**Kick-off memo: battery-powered server lift**

Data-centre technicians still lift heavy servers into racks by hand, two or three people at a time. We want a hand-pushed, battery-powered server lift that one technician can use alone. It should come with a removable attachment for loads that start at floor level. We plan 400 a year.

**Load and reach**
- Lift and hold 200 kg, including when power is lost.
- Load surface from 150 mm or lower to at least 2,150 mm, in 40 s or less.
- Carry the load sideways into a 19 inch rack (450 mm clear between posts), on either side, at least 100 mm past the lift's own side. The outer edge must bear 100 kg.
- Level the load by at least 0.75 degrees either way.
- With the attachment, take 90 kg from within 20 mm of the floor, in front of the lift.

**Moving about** (attachment off)
- Pass a 2,000 mm high, 800 mm wide door with the wheels in any position. Fit a service elevator: 1,350 mm long at most.
- At most 230 kg, without the attachment and anything fitted for its sake.

**Safety**
- Parked, it must neither roll nor tip when a centred load at full height is pushed sideways with 150 N. Parking by foot, 400 N at most.
- Some halls have low cable trays. Touching one must stop the lift, and lowering must still work.
- Any rope, chain or belt must break at five times what it carries, or more.
- No liquid that could leak near the racks.

**Power**
- 40 full lifts on a charge; recharge overnight from a wall socket.

**Cost**
- Factory cost of 4,000 euros at most. Spend on special tooling only where stock material can't do the job.

Processes and suppliers are open.

# The design

## What the numbers ask for

I size the lift for 227 kg (2,227 N), about an eighth above the brief. Platform, carriage and moving mast add about 80 kg, so the hoist pulls (227 + 80) × 9.81 = 3.0 kN. The load's middle stands 316 mm ahead of the mast's rollers. Moments like this, more than the weight, size the mast.

## Getting under the door and up to the top unit

| Choice | Taken | Rejected, and why |
|---|---|---|
| Mast | Column, sliding beam, carriage in the beam | One fixed mast: to serve 2,150 mm it stands taller than the 2,000 mm door |
| Base | Low legs either side of the platform | Short base with ballast: with wheels at the column, 200 kg sits 276 mm ahead of them. Balancing it takes about 120 kg 450 mm behind, and winch and battery weigh only 31 kg. Ballast for the rest breaks the mass limit |
| Drive | Electric winch and wire rope | Hydraulic ram: oil near the racks |
| Beam | Aluminium extrusion, 5,200 mm² × 1,634 mm × 2.7 g/cm³ = 23 kg | Same section in steel: 67 kg, which alone takes the lift past 230 kg |

The beam travels 1,074 mm and the carriage 1,205 mm. The shelf goes from 136 to 2,405 mm, where a limit switch opens 10 mm before the stop. The platform frame hangs between the legs, which lets it go so low.

At full height the beam still spans both pairs of column rollers, 480 mm apart. The rope rises 104 mm behind the rollers, so each carries 2,227 × 420 / 480 / 2 = 0.97 kN, or about 1.2 kN with the platform's own weight. The attachment for floor loads is harder on them: 1,000 N × 1,161 / 480 / 2 = 1.2 kN, or about 1.7 kN with its own and the platform's weight. The carriage's rollers, only 340 mm apart, carry more still: 1,000 N × 1,076 / 340 / 2 = 1.6 kN from that load alone.

## A rope that doesn't say which stage moves

The 4.8 mm rope runs over a sheave at the column's head, under one at the beam's foot, over one at the beam's top and down to the carriage. The platform rises one millimetre per millimetre of rope. The two sheaves on the beam pull it equally up and down, so the rope doesn't decide when the beam moves.

The simple answer is to let the carriage rise first and push the beam up at its stop. But then only friction and weight settle the beam on the way down, and a beam that sticks can drop later. I use a latch at the beam's foot. It holds the carriage's heel until its roller leaves a track on the column. Then it swings 20 degrees, hangs the beam on the column and frees the carriage. The price is that the mast grows almost from the start of the lift.

A sprung cap on the beam therefore opens the up circuit when it touches something. The down circuit stays live.

## Into the rack, level

Only a 372 mm deep shelf enters between the posts. It runs on two profile rails, moves 152 mm each way, and stands 3 mm above the fixed strips so that it alone carries the chassis. A sprung lever locks it in nine notches, 38 mm apart.

The platform pivots on the carriage, and an M12 screw 309 mm below the pivot levels it. A stroke of 5.7 mm each way gives 1.05 degrees.

## Standing still

A red pedal straightens a toggle and drives two sprung rubber feet down by 42 mm. They clear the floor by 32 mm when raised. On a level floor each presses with 371 N preload + 11 mm × 18.6 N/mm = about 570 N. The springs let the feet follow an uneven floor. The toggle passes centre by 3 degrees and stays there. A green pedal kicks it back.

The feet are at the rear, so the front casters have swivel locks. Together they resist a sideways push on the platform, which lies between them. The locks' rings are pulled by hand, so parking mustn't depend on them. A push of 150 N at the load, 526 mm ahead of the feet, puts 75 N across each foot and, as they stand 570 mm apart, 150 × 526 / 570 = 138 N along it: 157 N in all. That asks for a grip of 157 / 570 N = 0.28, or 0.42 where a dip leaves only the preload; dry rubber usually grips with 0.5 or more.

## Loads at the floor

A plate hangs 300 mm below the platform, ahead of the legs. Two stays hook into the carriage and carry its moment. At 1,000 N, the load stands 454 mm ahead of the front axles: 454 Nm. Ten iron weights of 4.4 kg on the rear corners, 1,025 mm behind those axles, return 438 Nm. The extension itself adds about 50 Nm, and the lift's own mass supplies the rest.

The extension weighs roughly 30 kg, too much for one person to hang. So it stands on the floor on its plate, with the stays swung forward, and the lift is pushed up to it with the shelf at 315 mm. Pins on its arms slide into slots under the platform, and then the stays are hooked in. The slots' mouths flare to 24 mm and catch the 16 mm pins up to 4 mm high or low; plain slots would allow 0.25 mm. Even without the stays, the extension's weight lies about 50 mm inside the plate's rear edge, so it doesn't fall back on its arms. It comes off the same way. Anywhere the lift can't take it, it needs two people or a trolley. One technician is to work alone, so a trolley that takes it at floor height must be designed, or the buyer asked whether two may carry it.

## Materials and processes at 400 a year

The cost aim keeps aluminium to the mast, the load plates, the handle arms and a few small blocks. The frame is stock steel tube. One extrusion die serves both posts, since a post turned end for end is the other hand.

| Pieces | Material | Process, and what it asks |
|---|---|---|
| Base, platform frame, extension | S235 tube and plate | Saw, laser, weld, powder coat; straight cuts and torch room |
| Posts, beam | 6061-T6 | Extrude, saw, drill; rout the beam's windows |
| Shelf, strips, drop plate | 6061-T6 plate | Laser, countersink, anodise |
| Hangers, sheave brackets, latch | S355 | Laser or saw; brackets milled |
| Covers, cabinet, sensor cap | DC01 sheet | Laser and fold; inside radius equal to the thickness, relieved corners |
| Sheaves, axles, pins | C45 | Turn; each bearing seat and rope groove in one chucking |
| Handle arms | A356 | Gravity die-cast round a sand core |
| Weights | Cast iron | Sand-cast with draft, drilled |
| Bumpers, brake feet | EPDM | Press in two-part moulds |

Rail seats are milled after the platform frame is welded, because welding pulls it out of flat.

## What I buy

The winch is a 12 V unit rated for 4 kN at 4.9 m/min, with its own load brake and a greased gearbox, since an oil-filled one could leak. I also buy the 55 Ah gel battery, 6 A charger, casters, cam followers, profile rails, switches and contactor. A small controller board is our own; it is to ramp the motor up over 2 s, so that a tap gives a creep, but its circuit and program aren't drawn up yet.

## Order of assembly

1. Weld and coat the base, platform frame and extension.
2. Fit the winch and charger to the deck, then brake, pedals and casters.
3. Bolt on the posts with their rollers.
4. Put carriage, platform frame and latch on the beam, and lower the beam between the posts.
5. Close the column with its back plate, which brings the head sheave and latch track. Reeve the rope, then fit the overhead sensor.
6. Fit rails, shelf and lock, then handles.
7. Fit cabinet, battery, covers and control panel; add weights and extension.
8. Proof-load over the whole travel.

## Check against the brief

The model below still lacks the rack clamp, touch bar and shelf interlock; it can't be released without them.

| Target | Verdict |
|---|---|
| 200 kg, held without power | Sized for 227 kg; strength sums for mast, latch and welds still to be worked out, proof load and load brake to be tested |
| 150 to 2,150 mm | Met: 136 to 2,405 mm |
| 40 s | 2,269 mm at 4.9 m/min is 28 s; to be tested loaded |
| 100 mm into the rack | Met: 110 mm past a rear wheel swung sideways, 131 mm past the weights |
| 100 kg on the outer edge | Missed: holds standing still on paper, but about 77 N sideways tips it; see below |
| Level by 0.75 degrees | Met: 1.05 degrees |
| 90 kg from 20 mm | Plate top at 12 mm; sized for 1,000 N; strength and picking the extension up from the floor to be tested |
| Door and elevator | Met: 1,758 high, 693 wide, 1,199 mm long, with weights and wheels at their worst; clamp and touch bar must stow within the limits |
| 230 kg | 206 kg by calculation, which leaves 24 kg for clamp, touch bar and interlock; to be weighed with them |
| 150 N sideways | Tips at about 220 N with 200 kg and the shelf fully out; grip to be tested with the front locks open |
| Pedal 400 N | About 270 N before friction: (742 + 150) N × 72 / 235 mm; to be tested. The front locks are set by hand, but on paper the feet hold without them |
| Overhead stop | Missed over the load, which the sensor doesn't cover; over the mast to be tested: 4.5 mm of cap travel remains after the switch opens, 55 ms at full speed; if the winch runs on longer, the cap needs more travel |
| Rope at five times | Met: 18 / 3.0 kN = 6.0 |
| No leaks | Met: greased winch gearbox, gel battery, no hydraulics |
| 40 lifts, overnight charge | Lifting: 55 A × 28 s × 40 = 17 Ah. Lowering is powered too; at the same current that makes 34 Ah of 55, about 6 h at 6 A. To be tested, and the battery's capacity at 55 A, which is below its rating, to be checked. The plug drawn fits North American sockets; the buyer must name the country |
| 4,000 euros | Not costed; quotes for 400 a year are needed before release. Stock tube, one post die and the bought winch serve it. The beam needs a die too; whether stock material can replace the cast arms, cast weights and moulded rubber, and save their tooling, has to be checked |

Weak spots still to cure:
- With 100 kg on the outer edge at full height, about 77 N sideways tips the lift. The server must rest on the rack's rails before anyone pushes hard. The platform needs a clamp that grips the rack's post before the shelf can slide out, can't open until it is back, and keeps the winch off while it grips; clamp and rack have to be checked for the tipping moment.
- The shelf must be centred below 250 mm, or its lever meets a front caster bracket. Nothing enforces this. A hand on the lever could be crushed, so an interlock must let the platform move, up or down, only with the shelf centred, whatever the height. How the winch learns the shelf's place has to be worked out: no lead reaches the carriage, so either one must follow its 2,269 mm of travel, or the motor's key must stay trapped in the shelf's lock until the shelf is centred.
- The overhead sensor covers only the mast, so a tray ahead of it meets the load first; at full height, a load taller than about 420 mm even stands above the sensor. The carriage needs a height-adjustable touch bar that reaches over the load and opens the up circuit. Its reach, the way it stows below the door's height and its lead to the carriage have to be worked out.

design.py (build123d, millimetres) builds the pieces and their assembly, and ends with product, the parts list, where each made piece names the folder of its shop programs. Its other words: bodies: what moves as one, the first standing still; joins: how the copies of a body hold; joints: a tree, each at 0 in the pose drawn; stops: copies that meet at the end of a range; loops: pins that close a linkage; couples: gears, screws, belts and cables; followers: pushed along until they touch; rolls: how it runs on the floor; springs: their two ends; cables: drawn only; order: each copy with the way it comes from, and how far; show: about six seconds of the product at work; slack: loose by nature, but captive; along: threaded on before the wire is fixed; carries: the load of its use; yearly: how many are made in a year; spec: the ratings, loads, sizes and flows of such a product; aside: pushed off its place meanwhile. Part 1 of 4:

FILE: design.py
"""Battery-powered server lift, 227 kg, with drop extension and counterweights. +y is the platform's side."""
from math import asin, atan2, cos, degrees, hypot, radians, sin, tan

from build123d import *


RIGHT, LEFT, FRONT, REAR, UP, DOWN = (1, 0, 0), (-1, 0, 0), (0, 1, 0), (0, -1, 0), (0, 0, 1), (0, 0, -1)
SIDES, CUT = (1, -1), Mode.SUBTRACT
RISING, HANGING = (Align.CENTER, Align.CENTER, Align.MIN), (Align.CENTER, Align.CENTER, Align.MAX)
LENGTHWISE, UPRIGHT = Rot(0, 0, 90), Rot(0, -90, 0)  # tubes are drawn along x
CLEAR = {4: 4.5, 5: 5.5, 6: 6.6, 8: 9, 10: 11, 12: 13.5}
CLINCH, RIVET_NUT, TIE_NUT = {4: 5.4, 5: 6.4}, (9, 12), (13, 21)
PITCH = {4: 0.7, 5: 0.8, 6: 1, 8: 1.25, 10: 1.5, 12: 1.75}


def facing(way, *points):
    """Seats of screws whose heads look that way."""
    return [Plane(point, z_dir=way).location for point in points]


def paired(way, *points):
    """The same on the right, then on the left."""
    return [seat for s in SIDES for seat in facing((s * way[0], *way[1:]), *[(s * x, y, z) for x, y, z in points])]


def within(frame, seats):
    return [frame * seat for seat in seats]


def within_seats(seats, start):
    return [seat * Pos(0, 0, -start) for seat in seats]


def slope(angle):
    return tan(radians(angle))


# Base: tubes are width, height, wall
FRAME_TUBE, GUIDE_TUBE, BRAKE_TUBE = (40, 80, 3), (35, 35, 2), (30, 30, 2)
HALF_WIDTH, RAIL_X, INSIDE, DECK_Z, DECK_T, RAIL_Z, LEG_Z = 305, 285, 265, 258, 6, 218, 70
CRANK_ANGLE, KNEE_Y, TOE_Y, TOE_ANGLE, MID_Y, SILL_Y, SILL_TOP = 40, 243, 950, 15, 238, 405, 70
CRANK_LENGTH, ANKLE_Y = (RAIL_Z - LEG_Z) / sin(radians(CRANK_ANGLE)), KNEE_Y + (RAIL_Z - LEG_Z) / slope(CRANK_ANGLE)
UNDER_DECK, UNDER_RAIL, PAD_T, BRACKET_T = DECK_Z - DECK_T, RAIL_Z - FRAME_TUBE[1] / 2, 12, 10
CASTER_X, CASTER_PLATE, REAR_CASTER, FRONT_CASTER = 247, (100, 114, 5), (59, 166, 127, 36), (1045, 140, 102, 32)  # y, height, wheel, trail
CASTER_HOLES = [(x, y, 0) for x in (-36, 36) for y in (-42, 42)]  # in the slots of a 4 x 4.5 inch caster plate
CASTERS = [Pos(s * CASTER_X, y, z) for y, z, _, _ in (REAR_CASTER, FRONT_CASTER) for s in SIDES]
AXLES = [(0, -trail, wheel / 2 - z) for _, z, wheel, trail in (REAR_CASTER, FRONT_CASTER) for _ in SIDES]
BUMPER_LEG, BUMPER_T, BUMPER_HOLE = 78, 8, 58
WEIGHT, WEIGHT_COUNT, WEIGHT_ANGLE, WEIGHT_OFFSET, TIE_X, TIE_Y, TIE_LENGTH = (125, 70, 72), 5, 30, (37.5, -15), 232, 20, 400
STACK_TOP = DECK_Z + WEIGHT_COUNT * WEIGHT[2]

# Floor brake: a toggle that passes centre by 3 degrees
BRAKE_Y, PEDAL_Z, THROW, LINK, FOLD, PAST, BAR_D, BAR_DROP, PIN_D = 200, 205, 90, 60, 34, 3, 20, 27, 12
PEDAL_X, PEDAL_W, PEDAL_T, RELEASE_X, RELEASE_W, LUG_T, PLAY = -20, 96, 4, -62, 36, 6, 0.5
PEDAL, RELEASE = Pos(PEDAL_X, BRAKE_Y, PEDAL_Z), Pos(RELEASE_X, 95, 160)
KNUCKLE = (-THROW * sin(radians(FOLD)), -THROW * cos(radians(FOLD)))
LEAN = degrees(asin(-KNUCKLE[0] / LINK))
HEEL_Z = PEDAL_Z + KNUCKLE[1] - LINK * cos(radians(LEAN))
BAR_Z, TRIP, SPRING_X, RELEASE_SPRING_Y, EYE, EAR_Z = HEEL_Z - BAR_DROP, (-76, 16), 150, 57, 15, 24
RELEASE_SWING, RELEASE_EDGE = 16, -16
RELEASE_STOP = tuple((Rot(RELEASE_SWING, 0, 0) * Pos(0, -38, RELEASE_EDGE - PIN_D / 2)).position)
BRAKE_HOOK_Z, RELEASE_HOOK = BAR_Z + BAR_D / 2 + EYE + PLAY, (RELEASE_X + PEDAL_T / 2, RELEASE_SPRING_Y, RELEASE.position.Z + EAR_Z + PLAY)
UPPER_HOOK_Z = UNDER_DECK - EYE - PLAY
# Each foot is sprung in its leg: it presses with 570 N on a level floor, and with 380 N in a dip of 10
LEG_END, LEG_LENGTH, SOLE_PIN, SOLE_TRAVEL, SOLE, SOLE_PLATE, SOLE_TUBE = BAR_Z - 12, 112, 92, 15, 8, (32, 32, 4), (25, 25, 2)
SOLES = [Pos(s * RAIL_X, BRAKE_Y, LEG_END - SOLE_TRAVEL) for s in SIDES]

# Mast: y from the rollers' track, z as lowered
TRACK_Y, RISE, BEAM_TRAVEL, CARRIAGE_TRAVEL = 410, 995, 1074, 1205
MAST, RAISED = Pos(0, TRACK_Y, 0), Pos(0, TRACK_Y, RISE)
POST_IN, POST_OUT, POST_FRONT, POST_REAR, STEP_X, STEP_Y, POST_TOP, POST_WALL, BACK_T = 112, 215, 40, -88, 150, -116, 1714, 5, 6
BEAM_FOOT, BEAM_TOP, BEAM_REAR, BEAM_WEB, BEAM_FRONT, BEAM_IN, BEAM_OUT, BEAM_WALL = 78, 1712, -76, -48, 46, 79, 85, 5
TRACK, RIDGE_IN, RIDGE_OUT, GLIDE_Y, HEAD_T, FOOT_T = 16.25, 62, 108, 21, 6, 8  # half the track of a 32 roller
WINDOW_X, WINDOW_DEPTH, WINDOW_R, NOTCH_X, NOTCH_Z = (-8, 70), 109, 8, 64, (1378, 1408)
COLUMN_ROLLER_Z, CARRIAGE_ROLLER_Z, ROLLER_WASHER, STUD_PLAIN, FOOT_Z, FOOT_PITCH = (1200, 1680), (110, 450), 2.5, 12, 158, 60
SHEAVE_D, SHEAVE_W, ROPE_R, GROOVE_W, SKEW, SHEAVE_GAP, AXLE_D, SPIGOT = 80, 14, 36, 5.4, 35, 9, 20, 13
HEAD_BAR, BEAM_BAR, SHANK, BRACKET_TOP, SHOULDER = (36, 25), (50, 32), 138, 52, 6
HOLLOW_X, HOLLOW_Y = 78.5, (BEAM_REAR + BEAM_WEB) / 2
TURN_OVER = Pos(0, 2 * HOLLOW_Y, BEAM_FOOT + BEAM_TOP) * Rot(180, 0, 0)
HEAD_SHEAVE, TOP_SHEAVE = Pos(3, -140, 1640) * Rot(0, 0, -90), Pos(32.5, -43, 1653) * Rot(0, 0, -SKEW)
SHEAVES = [MAST * HEAD_SHEAVE, RAISED * TURN_OVER * TOP_SHEAVE, RAISED * TOP_SHEAVE]
# The rope's pulls on the beam cancel, so a latch at the beam's foot sets the sequence. While its roller runs on the track, its fork holds a tooth of the
# carriage's heel, and both rise as one. At the track's end it swings back, hangs the beam there and frees the carriage, whose return shuts it again
LATCH, LATCH_T, LATCH_SWING, LATCH_HUB, LATCH_ROLLER = Pos(-60.5, -63, 110), 10, 20, (14, 21), (-29, 81)
LATCH_TRACK, LATCH_TRACK_X, LATCH_TOP, LATCH_RAMP, LATCH_SLOT, TOOTH = (25, 12, 1075), -88, 1245, 9, (-57, 14, 83), 19.5
CARRIAGE_IN, CARRIAGE_OUT, CARRIAGE_TOP, FACE_Y, FACE_T, FACE_W, CAP_T, HEEL_Y, HEEL_T, HEEL_TOP = 48, 58, 488, 44, 8, 140, 6, -34, 12, 191
STOP, STOP_PITCH, STOP_X, LOW_STOP_Z = (25, 54, 25), 24, -25, 127
SENSOR, SENSOR_Y, SENSOR_TOP, SENSOR_TRAVEL, COVER_T = (254, 144, 28), -16, 1756, 6, 1.5
STEM_HOLES = [(x, y, 0) for x in (55, -55) for y in (24, -24)]  # loose, so that the cap tips when its edge is touched
STEM_FREE, LEAD_X, LEAD_Z = SENSOR_TOP - COVER_T - BEAM_TOP - HEAD_T, -61, 1330  # the sensor's lead
SLACK_Z, SLACK_BODY, SLACK_ROLLER = -125, (30, 16, 45), (28, -25)  # the slack-rope switch under the head sheave

# Platform: from the middle of its top rear edge
TABLE_Y, TABLE_Z, TABLE_W, TABLE_D, STRIP_T, SHELF_Y, SHELF_D, SHELF_T, SHIFT, NOTCH_PITCH = 475, 133, 610, 530, 12, 251, 372, 10, 152, 38
PROUD = 3  # the shelf above the fixed strips, so that it alone carries a 19 inch chassis
TABLE = Pos(0, TABLE_Y, TABLE_Z + RISE)
SIDE_TUBE, ROOT_TUBE, RAIL_TUBE, SIDE_IN, SIDE_X, SIDE_LENGTH, SIDE_Z = (40, 60, 3), (60, 60, 4), (50, 30, 5), 220, 240, 465, -42
GUIDE_Y, GUIDE_Z, BLOCK, BLOCK_PITCH, BLOCK_X, SKIM = (135, 367), -35, (50, 42, 22), 32, 35, 0.5  # size 20 profile rail guides on milled seats
HANGER_IN, HANGER_T, PIVOT_Y, PIVOT_Z, TILT_SCREW, TILT_TURNS, TILT_NUT, NUT_Y, KNOB = 18, 12, 15, 400, 150, 3.25, (35.5, 20, 50), -12, (63, 30)  # tilt adjuster
KNOB_Y, TILT_STROKE = TRACK_Y + HEEL_Y + HEEL_T - TABLE_Y + TILT_SCREW + 9.6, TILT_TURNS * PITCH[12]
PIVOT = (TRACK_Y + PIVOT_Y - TABLE_Y, PIVOT_Z - TABLE_Z)
LOCK_Y, LOCK_Z, LOCK_D, LOCK_LENGTH, LOCK_TAIL, LOCK_SPRING, LOCK_SWING, LOCK_BLOCK, COMB_T = 265, -85, 16, 410, 47, 35, 4, (36, 120, 91), 12
SLOT_TOP = LOCK_D / 2 / cos(radians(LOCK_SWING)) + LOCK_TAIL * slope(LOCK_SWING)
BUFFER = (40, SIDE_IN - SHIFT - LOCK_BLOCK[0] / 2)  # ends the shift
SEAT_Y, SEAT_Z, SEAT_PIN = 70, -87, 16

# Drop extension: from the top of its plate, between the uprights
DROP_Y, DROP, DROP_PLATE, ARM_TUBE, POST_TUBE, ARM_X, ARM_Z, ARM_LENGTH = 1200, 300, (600, 595, 12), (30, 80, 3), (50, 30, 3), 282, 227, 675
EXTENSION = Pos(0, DROP_Y, TABLE_Z + RISE - DROP)
HEEL_BAR, UPRIGHT_TOP, KNEE_LENGTH, CROSS_Z, CROSS_D, STAY_D, SLEEVE, HOOK_ANGLE = (594, 70, 15), 368, 142, 350, 20, 12, (31.75, 3.175, 50), (50, 30, 6)
STAY_TUBE, STAY_BLOCK, STAY_CLAMP, CLAMP_Y = (25, 2), (150, 110, 40), (150, 30, 12), 202  # the tube takes the stays' inward pull
CROSS_HALF, WASHER_T = ARM_X + POST_TUBE[1] / 2 + 0.2, 2
REACH, CLIMB = DROP_Y - TRACK_Y - FACE_Y - FACE_T, CARRIAGE_TOP - (TABLE_Z - DROP + CROSS_Z)
STAY_ANGLE = degrees(atan2(CLIMB, REACH) + asin(HOOK_ANGLE[2] / 2 / hypot(REACH, CLIMB)))
HOOK = RAISED * Pos(0, FACE_Y + FACE_T, CARRIAGE_TOP) * Rot(-STAY_ANGLE, 0, 0)
HOOK_BACK = -FACE_T * cos(radians(STAY_ANGLE)) - HOOK_ANGLE[2]
SLEEVE_X, STAY_X, STAY_Y = ARM_X - POST_TUBE[1] / 2 - PLAY - SLEEVE[2] / 2, 18, HOOK_BACK + HOOK_ANGLE[0]
STAY_RUN = hypot(REACH, CLIMB) - SLEEVE[0] / 2 - STAY_Y
STAY_LENGTH, STAY_SPLAY = hypot(STAY_RUN, SLEEVE_X - STAY_X), degrees(atan2(SLEEVE_X - STAY_X, STAY_RUN))

# Cabinet and covers: z from the deck
CABINET, CABINET_X, CABINET_T, DOOR_Y, BACK_Y = Pos(0, 0, DECK_Z), 160, 2, 14, TRACK_Y + STEP_Y - BACK_T
PANEL_Y, PANEL_Z, PANEL_ANGLE, PANEL_LENGTH = 5, 742, 20, 298
PANEL = CABINET * Pos(0, PANEL_Y, PANEL_Z) * Rot(PANEL_ANGLE, 0, 0)
SPINE, SPINE_Z, SPINE_SLOPE = [(76, 205), (112, 232), (112, BACK_Y - CABINET_T)], (802, 1422), 22.5
HOOD_Y, HOOD_HALF, HOOD_CORNER, HOOD_H, HOOD_SLOPE, HOOD_HOLE = 160, 108, 22, 157, 48, (73, 10)
POCKET_Y, POCKET_Z, POCKET, POCKET_HOLE = 155, 470, (28, 194, 165), 111
POCKET_HOLE_Z, DOOR_HOLE_Z = (36, 146), (60, 440)
TRAY_Y, TRAY_Z, BATTERY, STRAP_SIDE, STRAP_X, STRAP_GAP = 120, 165, (229, 138, 210), 119, 131, 4  # battery, winch and charger
WINCH, DRUM_R, CHARGER = Pos(3, 170, DECK_Z + 60), 33, Pos(215, 138, DECK_Z)
CONTACTOR, CONTACTOR_BODY = Plane((-60, BACK_Y, 740), x_dir=RIGHT, z_dir=REAR).location, (64, 76, 42)
BOARD, BOARD_Y, BOARD_DROP = (130, 90, 1.6), 76, 12
BOARD_HOLES = [(x, y, 0) for x in (-59, 59) for y in (-39, 39)]
TERMINALS = {"plus": (-52, 22), "minus": (44, 30), "feed": (-36, 22), "return": (2, 30),
             **{name: (x, -38) for name, x in {"rocker 1": -48, "rocker 2": -34, "gauge": -20, "sensor": -9, "limits": 2, "slack": 18, "bottom": 29, "coils": 40}.items()}}
CONTROLS = {"rockers": [(s * 126, 197) for s in SIDES], "key": (100, 130), "breaker": (-100, 70), "gauge": (-10, 165)}
KEY_FLAT = 10  # keeps the key switch from turning
GLAND = CABINET * Plane((-CABINET_X, 205, 680), z_dir=LEFT).location
ARM_ROOT_X, ARM_ROOT_Z, ARM_SPLAY, ARM_REACH, ARM_DROP, FLANGE, GRIP, SOCKET = 184, (1544, 972), 4.5, 268, 74, (62, 168, 10), (25, 1.5), 18
HANDLE_ARMS = [Pos(s * ARM_ROOT_X, POST_REAR, z) * Rot(0, 0, 180 + s * ARM_SPLAY) * Rot(0, turn, 0) for s in SIDES for z, turn in zip(ARM_ROOT_Z, (0, 180))]
GRIP_LENGTH = ARM_ROOT_Z[0] - ARM_ROOT_Z[1] - 2 * (ARM_DROP - SOCKET + 1)

# Screw seats, each in the frame of its group
REAR_CASTER_BOLTS = [c * Pos(0, 0, -CASTER_PLATE[2]) * seat for c in CASTERS[:2] for seat in facing(DOWN, *CASTER_HOLES)]
FRONT_CASTER_SCREWS = [c * Pos(0, 0, BRACKET_T) * seat for c in CASTERS[2:] for seat in facing(UP, *CASTER_HOLES)]
BUMPERS = [Pos(HALF_WIDTH, 0, RAIL_Z), Pos(-HALF_WIDTH, 0, RAIL_Z) * Rot(0, 180, 0)]
BUMPER_SEATS = facing(RIGHT, (5, BUMPER_HOLE, 0)) + facing(REAR, (-BUMPER_HOLE, -5, 0))
BUMPER_SCREWS = [b * seat for b in BUMPERS for seat in BUMPER_SEATS]
TIE_BOLTS = paired(UP, (TIE_X, TIE_Y, STACK_TOP))
TIE_NUTS = within_seats(TIE_BOLTS, STACK_TOP - DECK_Z)
WINCH_BOLTS = within(WINCH, facing(DOWN, *[(x, y, -60 - DECK_T) for x in (-45, 45) for y in (-38, 38)]))
CHARGER_SEATS = facing(UP, (0, -67, 2), (0, 67, 2))
CONTACTOR_SEATS = paired(UP, (42, 0, 2))
EARTH = CABINET * Pos(140, 272, 1) * Rot(0, 0, -90)
MAST_BOLTS = paired(RIGHT, *[(POST_OUT + 8, y, FOOT_Z + s * FOOT_PITCH) for y in (-40, 10) for s in SIDES])
FOOT_SCREWS = paired(FRONT, (133, POST_FRONT, FOOT_Z), (173, POST_FRONT, FOOT_Z))
BACK_SCREWS = paired(REAR, *[(124, STEP_Y - BACK_T, z) for z in range(150, 1700, 500)])
TRACK_SCREWS = facing(REAR, *[(LATCH_TRACK_X + 7, STEP_Y - BACK_T, z) for z in range(220, LATCH_TOP, 325)])
PORTS = [(207, -65), (120, -35)]
POST_CAP_SCREWS = paired(UP, *[(x, y, POST_TOP + 2) for x, y in PORTS])
CABINET_SCREWS = paired(REAR, *[(139, STEP_Y - BACK_T - CABINET_T, z) for z in (330, 675, 1020)])
SPINE_SCREWS = paired(REAR, *[(139, STEP_Y - BACK_T - CABINET_T, z) for z in range(1163, 1700, 132)])
FLANGE_SEATS = facing(FRONT, *[(x, 9.6, z) for x in (-20, 20) for z in (-64, 64)])
HANDLE_SCREWS = [arm * seat for arm in HANDLE_ARMS for seat in FLANGE_SEATS]
COLUMN_ROLLERS = paired(LEFT, *[(POST_IN, 0, z) for z in COLUMN_ROLLER_Z])
CARRIAGE_ROLLERS = paired(RIGHT, *[(CARRIAGE_OUT + ROLLER_WASHER, 0, z) for z in CARRIAGE_ROLLER_Z])
COLUMN_GLIDES = paired(LEFT, *[(POST_IN, 27, z) for z in (1240, 1640)])
CARRIAGE_GLIDES = paired(RIGHT, *[(CARRIAGE_OUT, GLIDE_Y, z) for z in (94, 466)])
HEAD_SCREWS = facing(FRONT, *[(-18.5, STEP_Y, z) for z in (1520, 1570, 1670)])
TOP_SCREWS = facing(FRONT, (24, BEAM_WEB, 1579), (24, BEAM_WEB, 1554), (29, BEAM_WEB, 1527))
AXLE_SEAT = facing(FRONT, (0, SHEAVE_GAP, 0))
STOPS = [Pos(30, BEAM_WEB, HEEL_TOP + CARRIAGE_TRAVEL + STOP[1] / 2) * Rot(-90, 0, 0), Pos(STOP_X, BEAM_REAR, LOW_STOP_Z) * Rot(90, 0, 0),
         Pos(STOP_X, STEP_Y, LOW_STOP_Z + STOP[1] + BEAM_TRAVEL) * Rot(-90, 0, 0)]
STOP_SEATS = facing(DOWN, *[(0, s * STOP_PITCH / 2, 0) for s in SIDES])
STOP_SCREWS = [within(stop, within_seats(STOP_SEATS, -wall)) for stop, wall in zip(STOPS, (BEAM_WALL, BEAM_WALL, BACK_T))]
KEEPER_SEAT = facing(FRONT, (0, SHEAVE_W / 2, SHEAVE_D / 2 + 5))
SLACK_SEATS = paired(FRONT, (9, SLACK_BODY[1] - SHEAVE_GAP, SLACK_Z + 30))
LATCH_PIN = facing(LEFT, (-BEAM_OUT - 5, *tuple(LATCH.position)[1:]))
LEAD_GLANDS = facing(REAR, (LEAD_X, STEP_Y - BACK_T, LEAD_Z)) + facing(DOWN, (LEAD_X, HOLLOW_Y - 2, BEAM_TOP))
BOTTOM_SWITCH = Plane((HOLLOW_X, STEP_Y, NOTCH_Z[0] + 8), x_dir=RIGHT, z_dir=FRONT).location  # its roller drops into the beam's notch when the beam is down
END_HOLES = [(HOLLOW_X, HOLLOW_Y), (82, 22)]
HEAD_PLATE_SCREWS = paired(UP, *[(x, y, BEAM_TOP + HEAD_T) for x, y in END_HOLES])
FOOT_PLATE_SCREWS = paired(DOWN, *[(x, y, BEAM_FOOT - FOOT_T) for x, y in END_HOLES])
TAB = Pos(HOLLOW_X, BEAM_REAR, 1488)
TAB_SEATS = facing(REAR, (0, -3, -11), (0, -3, 11))
CARRIAGE_RINGS = facing(FRONT, *[(s * 36, FACE_Y + FACE_T, z) for s in SIDES for z in (200, 345)])
ROPE_BOLT = facing(FRONT, (3, HEEL_Y + HEEL_T + 6, 165))
STRIP_SCREWS = paired(UP, (SIDE_X, 30, 0), (125, 30, 0)) + paired(UP, (SIDE_X, 452, 0), (105, SIDE_LENGTH - COMB_T / 2, 0))
GUIDE_SEATS = facing(UP, *[(x, 0, 7) for x in range(-180, 181, 60)])
BLOCKS = [Pos(s * BLOCK_X, y, PROUD - SHELF_T) for y in GUIDE_Y for s in SIDES]
BLOCK_SEATS = facing(UP, *[(0, s * BLOCK_PITCH / 2, SHELF_T) for s in SIDES])
LOCK = Pos(0, LOCK_Y, LOCK_Z)

LOCK_SCREWS = facing(UP, (0, LOCK_Y - 35, PROUD), (0, LOCK_Y + 55, PROUD))
BUFFERS = paired(RIGHT, (LOCK_BLOCK[0] / 2, LOCK_Y + 15, SIDE_Z))
NUT_PINS = facing(LEFT, *[(-HANGER_IN - HANGER_T, NUT_Y, SIDE_Z + s * 16) for s in SIDES])
COMB_RINGS = paired(FRONT, (190, SIDE_LENGTH, -40))
CLAMP_SCREWS = paired(UP, (45, CLAMP_Y, (HOOK_ANGLE[2] + STAY_D) / 2 + STAY_CLAMP[2]))
DROP_SCREWS = facing(DOWN, *[(x, y, -DROP_PLATE[2]) for x in (-220, 0, 220) for y in (-13, 27)])
CROSS_SCREWS = paired(RIGHT, (CROSS_HALF + WASHER_T, 0, CROSS_Z))
HOODS = [Pos(s * RAIL_X, HOOD_Y, 0) * Rot(0, 0, 90 - 90 * s) for s in SIDES]
HOOD_SEATS = facing(RIGHT, *[(0, s * HOOD_HOLE[0], HOOD_HOLE[1]) for s in SIDES])
POCKETS = [Pos(s * CABINET_X, POCKET_Y, POCKET_Z) * Rot(0, 0, 90 - 90 * s) for s in SIDES]
POCKET_SEATS = facing(RIGHT, *[(COVER_T, s * POCKET_HOLE, z) for s in SIDES for z in POCKET_HOLE_Z])
DOOR_HOLES = [(POCKET_Y - POCKET_HOLE, z) for z in (*DOOR_HOLE_Z, *[POCKET_Z + z for z in POCKET_HOLE_Z])]
SIDE_HOLES = [(POCKET_Y + POCKET_HOLE, POCKET_Z + z) for z in POCKET_HOLE_Z]

SIDE_SCREWS = paired(RIGHT, *[(CABINET_X + COVER_T * (z > POCKET_Z), y, z) for y, z in DOOR_HOLES + SIDE_HOLES])
DOOR_NUTS, SIDE_NUTS = [paired(LEFT, *[(CABINET_X - sheets * CABINET_T, y, z) for y, z in some]) for sheets, some in ((2, DOOR_HOLES), (1, SIDE_HOLES))]
TRAY = Pos(0, TRAY_Y, TRAY_Z)
TRAY_SEATS = paired(RIGHT, (CABINET_X, -40, -15), (CABINET_X, 40, -15))
STRAP_SEATS = paired(UP, (STRAP_X, 0, CABINET_T))
PANEL_SCREWS = paired(UP, *[(148, y, CABINET_T) for y in (80, 165, 250)])
TRAY_NUTS, LEDGE_NUTS = [[seat * Pos(0, 0, -2 * CABINET_T) * Rot(180, 0, 0) for seat in seats] for seats in (TRAY_SEATS + STRAP_SEATS, PANEL_SCREWS)]
CONTROLLER = Pos(0, BOARD_Y, CABINET_T - BOARD_DROP) * Rot(0, 180, 0)


# Features that many pieces share
def holes(seats, d, depth, start=0, sunk=0):
    """Holes under screw seats, from start to start + depth; sunk is the size of a countersunk screw."""
    with Locations(*within_seats(seats, start)):
        Cylinder(d / 2, depth, align=HANGING, mode=CUT)
        if sunk:
            Cone(0, 1.12 * sunk, 1.12 * sunk, align=HANGING, mode=CUT)


def blind(seats, d, depth, start=0):
    """Blind threads, drilled three pitches deeper."""
    core = d - PITCH[d]
    holes(seats, d, depth, start)
    holes(seats, core, depth + 3 * PITCH[d], start)
    with Locations(*within_seats(seats, start + depth + 3 * PITCH[d])):
        Cone(0, core / 2, core / 2 / slope(59), align=HANGING, mode=CUT)


def outline(*points, r=0):
    Polygon(*points, align=None)
    if r:
        fillet(vertices(), r)


def mirrored(*half):
    return [*half, *[(-x, y) for x, y in reversed(half)]]


def circles(d, *points, mode=CUT):
    with Locations(*points):
        Circle(d / 2, mode=mode)


def block(x, y, z, mode=Mode.ADD):
    with Locations((sum(x) / 2, sum(y) / 2, sum(z) / 2)):
        Box(*[abs(b - a) for a, b in (x, y, z)], mode=mode)


def box_tube(section, length, start=0, end=0):
    """Rectangular tube along x from 0; its ends lean forward by start and end degrees."""
    w, h, wall = section
    with BuildPart() as p:
        with BuildSketch(Plane.YZ.offset(-h)):
            RectangleRounded(w, h, 2 * wall)
            RectangleRounded(w - 2 * wall, h - 2 * wall, wall, mode=CUT)
        extrude(amount=length + 2 * h)
        split(bisect_by=Plane((0, 0, 0), z_dir=(1, 0, -slope(start))))
        split(bisect_by=Plane((length, 0, 0), z_dir=(-1, 0, slope(end))))
    return p.part


def round_stock(d, length, wall=0):
    """Bar or tube along x, about its middle."""
    with BuildPart() as p:
        with BuildSketch(Plane.YZ):
            Circle(d / 2)
            if wall:
                Circle(d / 2 - wall, mode=CUT)
        extrude(amount=length / 2, both=True)
    return p.part


def turned(*profile):
    """Revolved about z from (diameter, z) points."""
    with BuildPart() as p:
        with BuildSketch(Plane.XZ):
            outline(*[(d / 2, z) for d, z in profile])
        revolve(axis=Axis.Z)
    return p.part


def folded(t, metal, *panels):
    """Sheet on the side metal of the first panel. Each further panel is bent from an earlier one along its first edge, inside radius t."""
    faces = [Face(Wire.make_polygon(panel)) for panel in panels]
    normals, slabs, bends = [Vector(metal)], [Solid.extrude(faces[0], Vector(metal) * t)], []
    for (a, b, *_), face in zip(panels[1:], faces[1:]):
        a, b = Vector(a), Vector(b)
        k = next(k for k, other in enumerate(faces) if other.is_inside((a + b) / 2, 1e-4))
        ways = [f.normal_at().cross(b - a).normalized() for f in (faces[k], face)]
        back, out = [way if f.is_inside((a + b) / 2 + way, 1e-4) else -way for way, f in zip(ways, (faces[k], face))]
        angle, spin = (-back).get_angle(out), out.cross(back).normalized()
        radius = 2 * t if out.dot(normals[k]) > 0 else -t
        setback = abs(radius) * slope(angle / 2)
        normals.append(normals[k].rotate(Axis((0, 0, 0), spin), angle))
        slabs.append(Solid.extrude(face, normals[-1] * t))
        for i, way in ((k, back), (-1, out)):
            slabs[i] = slabs[i].split(Plane(a + way * setback, z_dir=way))
        a, b, across = a + back * setback, b + back * setback, normals[k] * t
        bends.append(Solid.revolve(Face(Wire.make_polygon([a, b, b + across, a + across])), angle, Axis(a + normals[k] * radius, spin)))
    return slabs[0].fuse(*slabs[1:], *bends).clean()


def wall(a, b, z0, z1, z2=None):
    """An upright panel from plan point a to b; its top runs from z1 to z2."""
    return [(*a, z0), (*a, z1), (*b, z2 or z1), (*b, z0)]


# Base weldment
def make_rail():
    with BuildPart() as p:
        add(box_tube(FRAME_TUBE, KNEE_Y, end=CRANK_ANGLE / 2))
        holes(facing(FRONT, (BUMPER_HOLE, FRAME_TUBE[0] / 2, 0)), RIVET_NUT[0], FRAME_TUBE[0])
    return p.part


def make_crank():
    return box_tube(FRAME_TUBE, CRANK_LENGTH, -CRANK_ANGLE / 2, -CRANK_ANGLE / 2)


def make_leg():
    return box_tube(FRAME_TUBE, TOE_Y - ANKLE_Y, CRANK_ANGLE / 2, TOE_ANGLE)


def make_cross_tube():
    return box_tube(FRAME_TUBE, 2 * INSIDE)


def make_rear_tube():
    own = Pos(INSIDE, -TIE_Y, -RAIL_Z)
    with BuildPart() as p:
        add(make_cross_tube())
        holes(within(own, BUMPER_SCREWS[1::2]), RIVET_NUT[0], 10)
        holes(within(own, TIE_NUTS), TIE_NUT[0], 10)
    return p.part


def make_deck():
    with BuildPart() as p:
        block((-INSIDE, INSIDE), (FRAME_TUBE[0], BACK_Y - 2), (-DECK_T, 0))
        holes(within(CABINET.inverse(), WINCH_BOLTS), CLEAR[8], DECK_T)
        holes(within(CABINET.inverse(), [*within(CHARGER, CHARGER_SEATS), EARTH]), 5, 10)
    return p.part


def make_caster_pad():
    with BuildPart() as p:
        with BuildSketch():
            RectangleRounded(CASTER_PLATE[0] + 4, CASTER_PLATE[1], 6)
            circles(8, *CASTER_HOLES)
        extrude(amount=PAD_T / 2, both=True)
    return p.part


def make_caster_bracket(s):
    with BuildPart() as p:
        with BuildSketch():
            outline(*[(s * x, y) for x, y in ((58, -79), (58, 60), (-60, 60), (-90, 38), (-90, -30), (-15, -79))], r=6)
            with Locations((-s * 64, 0)):
                Rectangle(22, 12, mode=CUT)  # shows the swivel lock's pin
        extrude(amount=BRACKET_T)
        holes(within(Pos(0, 0, BRACKET_T), facing(UP, *CASTER_HOLES)), CLEAR[8], BRACKET_T, sunk=8)
    return p.part


def make_riser():
    top, low = [h / cos(radians(TOE_ANGLE)) for h in (FRONT_CASTER[1] - LEG_Z, -FRAME_TUBE[1] / 2)]
    with BuildPart() as p:
        with BuildSketch(Plane.XZ):
            outline((20, low), (20, top), (-52, top), (-20, 0), (-20, low))
        extrude(amount=BRACKET_T / 2, both=True)
    return p.part


def make_gusset():
    with BuildPart() as p:
        with BuildSketch(Plane.YZ):
            outline((0, 0), (120, 0), (120, -6), (-42 * slope(TOE_ANGLE), -42))
        extrude(amount=LUG_T / 2, both=True)
    return p.part


def make_cheek():
    rear = MID_Y + FRAME_TUBE[0] / 2 - TRACK_Y
    with BuildPart() as p:
        with BuildSketch(Plane.YZ):
            outline((rear, 180), (rear, 244), (20, 244), (29, 235), (29, SILL_TOP), (-65, SILL_TOP))
        extrude(amount=8)
        holes(within(Pos(-POST_OUT, 0, 0), MAST_BOLTS[:4]), CLEAR[12], 8)
    return p.part


def make_brake_guide():
    with BuildPart() as p:
        add(box_tube(GUIDE_TUBE, 95))
        holes(facing(UP, (45, -5, GUIDE_TUBE[1] / 2), (79, 5, GUIDE_TUBE[1] / 2)), 7, GUIDE_TUBE[1])
    return p.part


def make_pedal_lug():
    with BuildPart() as p:
        with BuildSketch(Plane.YZ):
            outline((17, UNDER_DECK - PEDAL_Z), (17, -10), (8, -16), (-12, -16), (-45, UNDER_DECK - PEDAL_Z))
            circles(PIN_D + 0.3, (0, 0))
        extrude(amount=LUG_T)
    return p.part


def make_release_lug():
    top, (_, y, z) = UNDER_DECK - RELEASE.position.Z, RELEASE_STOP
    with BuildPart() as p:
        with BuildSketch(Plane.YZ):
            outline((22, top), (14, -8), (y + 10, z - 14), (y - 14, z - 14), (y - 14, z + 10), (-18, 8), (-22, top))
            circles(PIN_D + 0.3, (0, 0), (y, z))
        extrude(amount=LUG_T)
    return p.part


def make_spring_lug():
    with BuildPart() as p:
        with BuildSketch(Plane.XZ):
            outline(*mirrored((10, 0), (5, 8), (5, EYE)))
            circles(10, (0, EYE), mode=Mode.ADD)
            circles(4, (0, EYE))
        extrude(amount=2, both=True)
    return p.part


def make_hood_bar():
    with BuildPart() as p:
        block((-COVER_T - LUG_T, -COVER_T), (-HOOD_HOLE[0] - 10, HOOD_HOLE[0] + 10), (0, 20))
        holes(HOOD_SEATS, 5, 10)
    return p.part


def make_bumper():
    with BuildPart() as p:
        with BuildSketch():
            outline((0, 0), (0, BUMPER_LEG), (BUMPER_T - 3, BUMPER_LEG), (BUMPER_T, BUMPER_LEG - 3), (BUMPER_T, -3), (3, -BUMPER_T),
                    (3 - BUMPER_LEG, -BUMPER_T), (-BUMPER_LEG, 3 - BUMPER_T), (-BUMPER_LEG, 0))
        extrude(amount=38, both=True)
        for seat in BUMPER_SEATS:
            way = Plane(seat).z_dir
            with Locations(*[Plane(seat.position * (1 + 20 / BUMPER_HOLE) + Vector(0, 0, s * 38), x_dir=UP, z_dir=way) for s in SIDES]):
                Box(26, 26, 30, rotation=(0, 0, 45), mode=CUT)
        holes(BUMPER_SEATS, CLEAR[6], 5)
        holes(BUMPER_SEATS, 13, 3, start=-3)
    return p.part


def weight_casting():
    with BuildPart() as p:
        with BuildSketch():
            with Locations(WEIGHT_OFFSET):
                RectangleRounded(*WEIGHT[:2], 7)
        extrude(amount=WEIGHT[2] / 2, both=True, taper=1.5)
        fillet(edges().group_by(Axis.Z)[0] + edges().group_by(Axis.Z)[-1], 3)
    return p.part


def make_weight():
    casting = weight_casting()
    with BuildPart() as p:
        add(casting)
        holes(facing(UP, (0, 0, WEIGHT[2] / 2)), CLEAR[10], WEIGHT[2])
    return p.part


# Floor brake
def make_brake_leg():
    with BuildPart() as p:
        add(box_tube(BRAKE_TUBE, LEG_LENGTH))
        holes(facing(FRONT, (SOLE_PIN, BRAKE_TUBE[0] / 2, 0)), 6, BRAKE_TUBE[0])
    return p.part


SOLE_SLOT = (SOLE_PIN - 1, SOLE_PIN + SOLE_TRAVEL - 0.25, 6.5)  # its two centres and its width


def make_sole_tube():
    low, high, width = SOLE_SLOT
    with BuildPart() as p:
        add(box_tube(SOLE_TUBE, SOLE_PIN + SOLE_TRAVEL + 9))
        with BuildSketch(Plane.XZ):
            with Locations(((low + high) / 2, 0)):
                SlotCenterToCenter(high - low, width)
        extrude(amount=SOLE_TUBE[0], both=True, mode=CUT)
    return p.part


def make_sole_plate():
    with BuildPart() as p:
        with BuildSketch():
            RectangleRounded(*SOLE_PLATE[:2], 3)
        extrude(amount=-SOLE_PLATE[2])
    return p.part


def make_brake_bar():
    return round_stock(BAR_D, 2 * RAIL_X - BRAKE_TUBE[0])


def make_bar_lug():
    with BuildPart() as p:
        with BuildSketch(Plane.YZ):
            SlotCenterToCenter(BAR_DROP, 28, rotation=90)
            circles(PIN_D + 0.3, (0, BAR_DROP / 2))
            circles(BAR_D + 0.3, (0, -BAR_DROP / 2))
        extrude(amount=PEDAL_T)
    return p.part


def make_brake_foot():
    with BuildPart() as p:
        with BuildSketch(Plane.XY.offset(-SOLE)):
            RectangleRounded(44, 64, 6)
        extrude(amount=SOLE + 18, taper=2)
        with BuildSketch():
            RectangleRounded(SOLE_PLATE[0] + 0.2, SOLE_PLATE[1] + 0.2, 3)
        extrude(amount=18, mode=CUT)
        with BuildSketch(Plane.YZ):
            outline(*mirrored((11, SOLE_PLATE[2] + 1), (18, 19)))
        extrude(amount=30, both=True, mode=CUT)
    return p.part


def make_set_pedal():
    toe = [tuple((Rot(-FOLD - PAST, 0, 0) * Pos(0, MID_Y - FRAME_TUBE[0] / 2 - BRAKE_Y, z)).position)[1:] for z in (-30, -15)]  # meets the cross tube past centre
    side = [(-208, -2), (-262, -2), (-262, -22), (-215, -58), (-150, -62), (-58, -89), (-38, -82), *toe, (15, -6), (10, 14), (-12, 14), (-66, 30), (-86, 30), (-150, -27), (-208, -27)]
    with BuildPart() as p:
        add(folded(PEDAL_T, DOWN, [(0, *side[0]), (0, *side[1]), (PEDAL_W, *side[1]), (PEDAL_W, *side[0])], *[[(x, *q) for q in side] for x in (0, PEDAL_W)]))
        with BuildSketch(Plane.YZ, Plane.YZ.offset(PEDAL_W - PEDAL_T)):  # the cheeks' ears rise past the tread's bends
            outline(*side[2:])
        extrude(amount=PEDAL_T)
        holes(facing(LEFT, (0, 0, 0), (0, *KNUCKLE)), PIN_D + 0.3, PEDAL_W)
        holes(facing(LEFT, (0, *TRIP)), PIN_D + 0.3, PEDAL_T)
    return p.part


def make_trip_stud():
    return round_stock(PIN_D, 50)


def make_release_pedal():
    nose = (PEDAL * Rot(FOLD + PAST, 0, 0) * Pos(0, *TRIP)).position.Z - PIN_D / 2 - 1 - RELEASE.position.Z
    ear_y = RELEASE_SPRING_Y - RELEASE.position.Y
    ear = [(ear_y + y, z) for y, z in mirrored((5, 18), (5, EAR_Z + 2), (2, EAR_Z + 5))]
    side = [(-103, 37), (-157, 37), (-157, 18), (-110, -10), (-60, RELEASE_EDGE), (-20, RELEASE_EDGE), (20, -16), (48, -8), (48, nose), (16, nose), (13, 12), (0, 18), *ear, (-103, 18)]
    with BuildPart() as p:
        add(folded(PEDAL_T, RIGHT, [(0, *q) for q in side], [(0, *side[0]), (0, *side[1]), (RELEASE_W, *side[1]), (RELEASE_W, *side[0])]))
        holes(facing(LEFT, (0, 0, 0)), PIN_D + 0.3, PEDAL_T)
        holes(facing(LEFT, (0, ear_y, EAR_Z)), 4, PEDAL_T)
    return p.part


def make_toggle_link():
    x0, x1 = PEDAL_T + PLAY, PEDAL_W - PEDAL_T - PLAY
    side = [(24, -12), (24, LINK + 12), (-6, LINK + 12), (-13, LINK + 5), (-13, -5), (-6, -12)]
    with BuildPart() as p:
        add(folded(PEDAL_T, REAR, [(x0, *side[0]), (x0, *side[1]), (x1, *side[1]), (x1, *side[0])], *[[(x, *q) for q in side] for x in (x0, x1)]))
        holes(facing(LEFT, (0, 0, 0), (0, 0, LINK)), PIN_D + 0.3, PEDAL_W)
    return p.part


def pin_profile(d, grip, groove, clip):
    """A headed pin down from z = 0, with a groove for a DIN 6799 clip."""
    end = -grip - clip - 1.9
    return [(0, 2.5), (d + 3, 2.5), (d + 4, 2), (d + 4, 0), (d, 0), (d, -grip), (groove, -grip), (groove, -grip - clip - 0.05), (d, -grip - clip - 0.05), (d, end + 0.5), (d - 1, end), (0, end)]


PEDAL_PIN, LINK_PIN, RELEASE_PIN = [(PIN_D, grip + PLAY, 9, 1.1) for grip in (PEDAL_W + 2 * (LUG_T + PLAY), PEDAL_W, PEDAL_T + 2 * (LUG_T + PLAY))]
HANGER_PIN = (15.7, 2 * CARRIAGE_OUT + 0.2, 12, 1.3)


def make_pin(sizes):
    return turned(*pin_profile(*sizes))


# Column
def post_outline():
    rear = [(x, POST_REAR + (x - ARM_ROOT_X) * slope(ARM_SPLAY)) for x in (STEP_X, POST_OUT)]
    return [(POST_IN, POST_FRONT), (POST_IN, STEP_Y), (STEP_X, STEP_Y), *rear, (POST_OUT, POST_FRONT)]


def post_section(s):
    w, (step, rear) = POST_WALL, post_outline()[3:5]
    with BuildSketch() as section:
        outline(*post_outline())
        fillet(vertices().group_by(Axis.X)[-1], 6)
        Polygon((POST_IN + w, POST_FRONT - w), (POST_IN + w, STEP_Y + 9), (STEP_X - w, STEP_Y + 9), (STEP_X - w, step[1] + 9), (POST_OUT - w, rear[1] + 8),
                (POST_OUT - w, POST_FRONT - w), align=None, mode=CUT)
        circles(11, *PORTS, mode=Mode.ADD)
        circles(3, (POST_OUT - w, POST_FRONT - w))  # clears the foot angle's heel
    return section.sketch if s > 0 else mirror(section.sketch, Plane.YZ)


def make_post(s):
    section = post_section(s)
    with BuildPart() as p:
        with BuildSketch(Plane.XY.offset(SILL_TOP)):
            add(section)
        extrude(amount=POST_TOP - SILL_TOP)
        holes(MAST_BOLTS, CLEAR[12], 15)
        holes(FOOT_SCREWS, CLEAR[8], 7)
        holes(COLUMN_ROLLERS, 12.1, 7)
        holes(COLUMN_GLIDES, 8, 7)
        holes(BACK_SCREWS + HANDLE_SCREWS, 6, 21)
        holes(CABINET_SCREWS + SPINE_SCREWS, 5, 19)
        blind(POST_CAP_SCREWS, 5, 12, start=2)
    return p.part


def make_post_cap():
    front, _, _, *rest = post_outline()
    guard = [(POST_IN, BEAM_REAR - 8), (1, BEAM_REAR - 8), (1, STEP_Y - BACK_T), (STEP_X, STEP_Y - BACK_T)]  # keeps fingers from the head sheave
    with BuildPart() as p:
        with BuildSketch():
            outline(front, *guard, *rest, r=5)
            circles(CLEAR[5], *PORTS)
        extrude(amount=1, both=True)
    return p.part

FOOT_ANGLE, FOOT_AT = (90, 90, 12), Pos(POST_OUT - POST_WALL, POST_FRONT - POST_WALL, FOOT_Z) * Rot(0, 0, 180)


def angle_section(w, h, t):
    outline((0, 0), (w, 0), (w, t), (t, t), (t, h), (0, h))


def make_foot_angle():
    with BuildPart() as p:
        with BuildSketch():
            angle_section(*FOOT_ANGLE)
        extrude(amount=FOOT_PITCH + 20, both=True)
        holes(within(FOOT_AT.inverse(), MAST_BOLTS[:4]), 12, 30)
        holes(within(FOOT_AT.inverse(), FOOT_SCREWS[:2]), 8, 20)
    return p.part


def make_nut_bar():
    low, high = COLUMN_ROLLER_Z
    seats = facing(LEFT, *[(-10, 0, s * (high - low) / 2) for s in SIDES])
    with BuildPart() as p:
        Box(20, 30, high - low + 40)
        holes(seats, 12, 20)
        holes(seats, 12.1, STUD_PLAIN - POST_WALL)
    return p.part

def make_back_plate():
    x, _, z = HEAD_SHEAVE.position
    with BuildPart() as p:
        with BuildSketch(Plane.XZ.offset(-STEP_Y)):
            outline(*mirrored((STEP_X, 90), (STEP_X, POST_TOP)))
            with Locations((x, z)):
                RectangleRounded(2 * SHEAVE_GAP + 2, SHEAVE_D + 8, 3, mode=CUT)
            with Locations((LATCH.position.X + 2, LATCH_TOP + 1)):
                RectangleRounded(36, 44, 4, mode=CUT)
        extrude(amount=BACK_T)
        holes(BACK_SCREWS + TRACK_SCREWS, CLEAR[6], BACK_T, sunk=6)
        holes(CABINET_SCREWS + SPINE_SCREWS, CLEAR[5], 10)
        holes(STOP_SCREWS[2], CLEAR[6], BACK_T)
        holes(HEAD_SCREWS, CLEAR[8], BACK_T)
        holes(within(MAST.inverse() * CONTACTOR, CONTACTOR_SEATS), 5, 10)
        holes(LEAD_GLANDS[:1], 12, BACK_T)
        holes([BOTTOM_SWITCH], 12.3, BACK_T)
    return p.part


def make_latch_track():
    with BuildPart() as p:
        block((LATCH_TRACK_X, LATCH_TRACK_X + LATCH_TRACK[0]), (STEP_Y, STEP_Y + LATCH_TRACK[1]), (LATCH_TOP - LATCH_TRACK[2], LATCH_TOP))
        chamfer(edges().group_by(Axis.Z)[-1].sort_by(Axis.Y)[0], LATCH_RAMP)  # the beam's weight draws the roller down this ramp, and so keeps it there
        holes(TRACK_SCREWS, 6, BACK_T + LATCH_TRACK[1])
    return p.part


def sheave_holes(frame):
    """The socket of the axle's spigot, its screw's thread and the rope keeper's hole."""
    holes(within(frame, AXLE_SEAT), AXLE_D, 2 * SHEAVE_GAP + SPIGOT + 0.5)
    holes(within(frame, AXLE_SEAT), 8, 50)
    holes(within(frame, KEEPER_SEAT), 6, 50)


def make_head_bracket():
    with BuildPart() as p:
        block((-HEAD_BAR[0] / 2, HEAD_BAR[0] / 2), (-SHEAVE_GAP - HEAD_BAR[1], -SHEAVE_GAP), (-SHANK, BRACKET_TOP))
        sheave_holes(Location())
        holes(within(HEAD_SHEAVE.inverse(), HEAD_SCREWS), 8, 50)
        blind(SLACK_SEATS, 4, 10, start=SLACK_BODY[1])
    return p.part


def sheave_profile():
    r, seat = SHEAVE_W / 2, 47 - 0.025  # N7 for a 6204 bearing
    lip = r + 1.2  # lies between the bearing and the bracket, so that the sheave can't walk off
    return [(seat, -r), (SHEAVE_D - 1, -r), (SHEAVE_D, 0.5 - r), (SHEAVE_D, lip - 0.5), (SHEAVE_D - 1, lip), (42, lip), (42, lip - 1), (seat, lip - 1)]


def make_sheave():  # for 4.8 rope, on a 6204 bearing
    with BuildPart() as p:
        add(turned(*sheave_profile()))
        with BuildSketch(Plane.XZ):
            with Locations((ROPE_R + 5, 0)):
                SlotCenterToCenter(10, GROOVE_W)
        revolve(axis=Axis.Z, mode=CUT)
    return p.part


AXLE_END = -2 * SHEAVE_GAP - SPIGOT
AXLE_PROFILE = [(CLEAR[8], AXLE_END), (AXLE_D - 1, AXLE_END), (AXLE_D - 0.02, AXLE_END + 0.5), (AXLE_D - 0.02, -2), (27, -2), (27, 0), (17.92, 0), (CLEAR[8], -4.46)]
GLIDE_PROFILE = [(0, -5), (7.2, -5), (8.08, -4), (8.08, 1), (16, 1), (16, 3), (14.6, 3.7), (0, 3.7)]  # stands on a shim of 0.3 to 2, picked to leave 0.3 of play


def make_axle():
    return turned(*AXLE_PROFILE)


def make_glide():  # shut in by the face it slides on
    return turned(*GLIDE_PROFILE)


def make_stop():
    with BuildPart() as p:
        Box(*STOP, align=RISING)
        holes(STOP_SEATS, 6, STOP[2])
    return p.part


# Beam
def beam_section():
    inner, ribs = BEAM_WEB - BEAM_WALL, [(BEAM_OUT + x, y + dy) for y in (-66, -47) for x, dy in ((0, 0), (5, 0), (5, 6), (0, 6))]
    with BuildSketch() as section:
        outline(*mirrored((BEAM_OUT, BEAM_REAR), *ribs, (BEAM_OUT, -24), (RIDGE_OUT, -24), (RIDGE_OUT, -TRACK), (BEAM_OUT, -TRACK), (BEAM_OUT, TRACK), (RIDGE_OUT, TRACK),
                          (RIDGE_OUT, BEAM_FRONT), (BEAM_IN, BEAM_FRONT), (BEAM_IN, 26), (RIDGE_IN, 26), (RIDGE_IN, TRACK), (BEAM_IN, TRACK), (BEAM_IN, -TRACK),
                          (RIDGE_IN, -TRACK), (RIDGE_IN, -24), (BEAM_IN, -24), (BEAM_IN, BEAM_WEB)))
        for x0, x1, y0, y1 in ((-45, 72, BEAM_REAR + BEAM_WALL, inner), (-72, -50, BEAM_REAR - 5, inner), (86, 103, 26, 41), (-103, -86, 26, 41)):
            with Locations(((x0 + x1) / 2, (y0 + y1) / 2)):
                RectangleRounded(x1 - x0, y1 - y0, 1, mode=CUT)
    return section.sketch


def make_beam():
    section, rear, middle = beam_section(), Plane.XZ.offset(-BEAM_REAR), sum(WINDOW_X) / 2
    with BuildPart() as p:
        with BuildSketch(Plane.XY.offset(BEAM_FOOT)):
            add(section)
        extrude(amount=BEAM_TOP - BEAM_FOOT)
        with BuildSketch(rear):
            with Locations((middle, BEAM_TOP), (middle, BEAM_FOOT)):
                RectangleRounded(WINDOW_X[1] - WINDOW_X[0], 2 * WINDOW_DEPTH, WINDOW_R)
            with Locations((LATCH_SLOT[0], BEAM_FOOT)):
                SlotOverall(2 * LATCH_SLOT[2], LATCH_SLOT[1], rotation=90)
            with Locations((NOTCH_X + 30, sum(NOTCH_Z) / 2)):
                RectangleRounded(60, NOTCH_Z[1] - NOTCH_Z[0], WINDOW_R)
        extrude(amount=BEAM_REAR - BEAM_WEB, mode=CUT)
        holes(TOP_SCREWS + within(TURN_OVER, TOP_SCREWS) + facing(FRONT, (26, BEAM_WEB, 563)), CLEAR[8], 7)
        holes(STOP_SCREWS[0] + STOP_SCREWS[1], CLEAR[6], BEAM_WALL)
        holes(TOP_SCREWS + within_seats(STOP_SCREWS[0] + STOP_SCREWS[1], -45), 13, 10, start=20)
        holes(LATCH_PIN, 8, 46)
        blind(HEAD_PLATE_SCREWS, 5, 13, start=HEAD_T)
        blind(FOOT_PLATE_SCREWS, 5, 13, start=FOOT_T)
        blind(within(TAB, TAB_SEATS), 4, 9, start=3)
    return p.part


def make_beam_bracket():  # its shoulder stands on the end of the window, and its shank lies in the beam's hollow
    (w, d), z, ledge, web = BEAM_BAR, TOP_SHEAVE.position.Z, BEAM_TOP - WINDOW_DEPTH, BEAM_WEB - BEAM_WALL
    rear = BEAM_REAR + BEAM_WALL + 1
    with BuildPart() as p:
        block((0, w), (rear, rear + d), (z - SHANK, z + BRACKET_TOP))
        block((0, w), (web, rear + d), (z - SHANK, ledge), CUT)
        with Locations(TOP_SHEAVE * Pos(0, -SHEAVE_GAP, ledge + SHOULDER - z)):
            Box(2 * w, d, SHANK, align=(Align.CENTER, Align.MIN, Align.MIN), mode=CUT)
        sheave_holes(TOP_SHEAVE)
        holes(TOP_SCREWS, 8, 30)
    return p.part


def make_latch():
    foot = [tuple((Rot(-LATCH_SWING, 0, 0) * Pos(0, y, BEAM_FOOT - LATCH.position.Z)).position)[1:] for y in (-10, -25)]  # stands on the foot plate when swung back
    fork = [(12, 33), (38.5, 33), (38.5, TOOTH + 3.5), (19, TOOTH + 3.5), (19, 0), (47, 0), (47, -11)]
    with BuildPart() as p:
        with BuildSketch(Plane.YZ):
            outline(*fork, (0, -19), *foot, (-18, 0), (-18, 30), (-36, 79), (-34, 89), (-23, 89), (0, 40), r=3)
            circles(LATCH_HUB[0] + 0.3, (0, 0))
            circles(6, LATCH_ROLLER)
        extrude(amount=LATCH_T)
    return p.part


def make_latch_hub():
    return round_stock(*LATCH_HUB, (LATCH_HUB[0] - 8.2) / 2)


def make_foot_plate():
    with BuildPart() as p:
        with BuildSketch():
            outline(*mirrored((92, BEAM_REAR - 14), (92, 34), (40, 34), (40, -20)), r=4)
        extrude(amount=FOOT_T)
        holes(within(Pos(0, 0, FOOT_T - BEAM_FOOT), FOOT_PLATE_SCREWS), CLEAR[5], FOOT_T, sunk=5)
    return p.part


def make_head_plate():
    with BuildPart() as p:
        with BuildSketch():
            outline(*mirrored((RIDGE_OUT, BEAM_REAR), (RIDGE_OUT, BEAM_FRONT)), r=4)
            circles(9, *[(x, SENSOR_Y + y) for x, y, _ in STEM_HOLES])
            circles(12, (0, SENSOR_Y), tuple(LEAD_GLANDS[1].position)[:2])
        extrude(amount=HEAD_T)
        holes(within(Pos(0, 0, -BEAM_TOP), HEAD_PLATE_SCREWS), CLEAR[5], HEAD_T)
    return p.part


def make_beam_tab():
    with BuildPart() as p:
        with BuildSketch(Plane.XZ):
            outline((-9, -20), (20, -20), (20, 20), (-9, 20), r=2)
        extrude(amount=3)
        holes(TAB_SEATS, CLEAR[4], 3)
    return p.part


def make_sensor_cap():
    x, y, h = SENSOR[0] / 2, SENSOR[1] / 2, SENSOR[2]
    g = 2 * COVER_T + 0.2
    ends = [[(s * x, g - y, 0), (s * x, y - g, 0), (s * x, y - 2, -2 * g), (s * x, y - 2, -h), (s * x, 2 - y, -h), (s * x, 2 - y, -2 * g)] for s in SIDES]
    sides = [[(g - x, s * y, 0), (x - g, s * y, 0), (x, s * y, -2 * g), (x, s * y, -h), (-x, s * y, -h), (-x, s * y, -2 * g)] for s in SIDES]
    with BuildPart() as p:
        add(folded(COVER_T, DOWN, [(x, y, 0), (-x, y, 0), (-x, -y, 0), (x, -y, 0)], *sides, *ends))
        holes(facing(UP, *STEM_HOLES), CLEAR[4], COVER_T)
    return p.part


def stem_profile():
    shoulder, clip = SENSOR_TRAVEL - STEM_FREE, -STEM_FREE - HEAD_T
    return [(0, 0), (11, 0), (11, shoulder), (8, shoulder), (8, clip), (6, clip), (6, clip - 0.75), (8, clip - 0.75), (8, clip - 2.5), (7, clip - 3), (0, clip - 3)]


def make_sensor_stem():
    with BuildPart() as p:
        add(turned(*stem_profile()))
        blind([Location()], 4, 9)
    return p.part
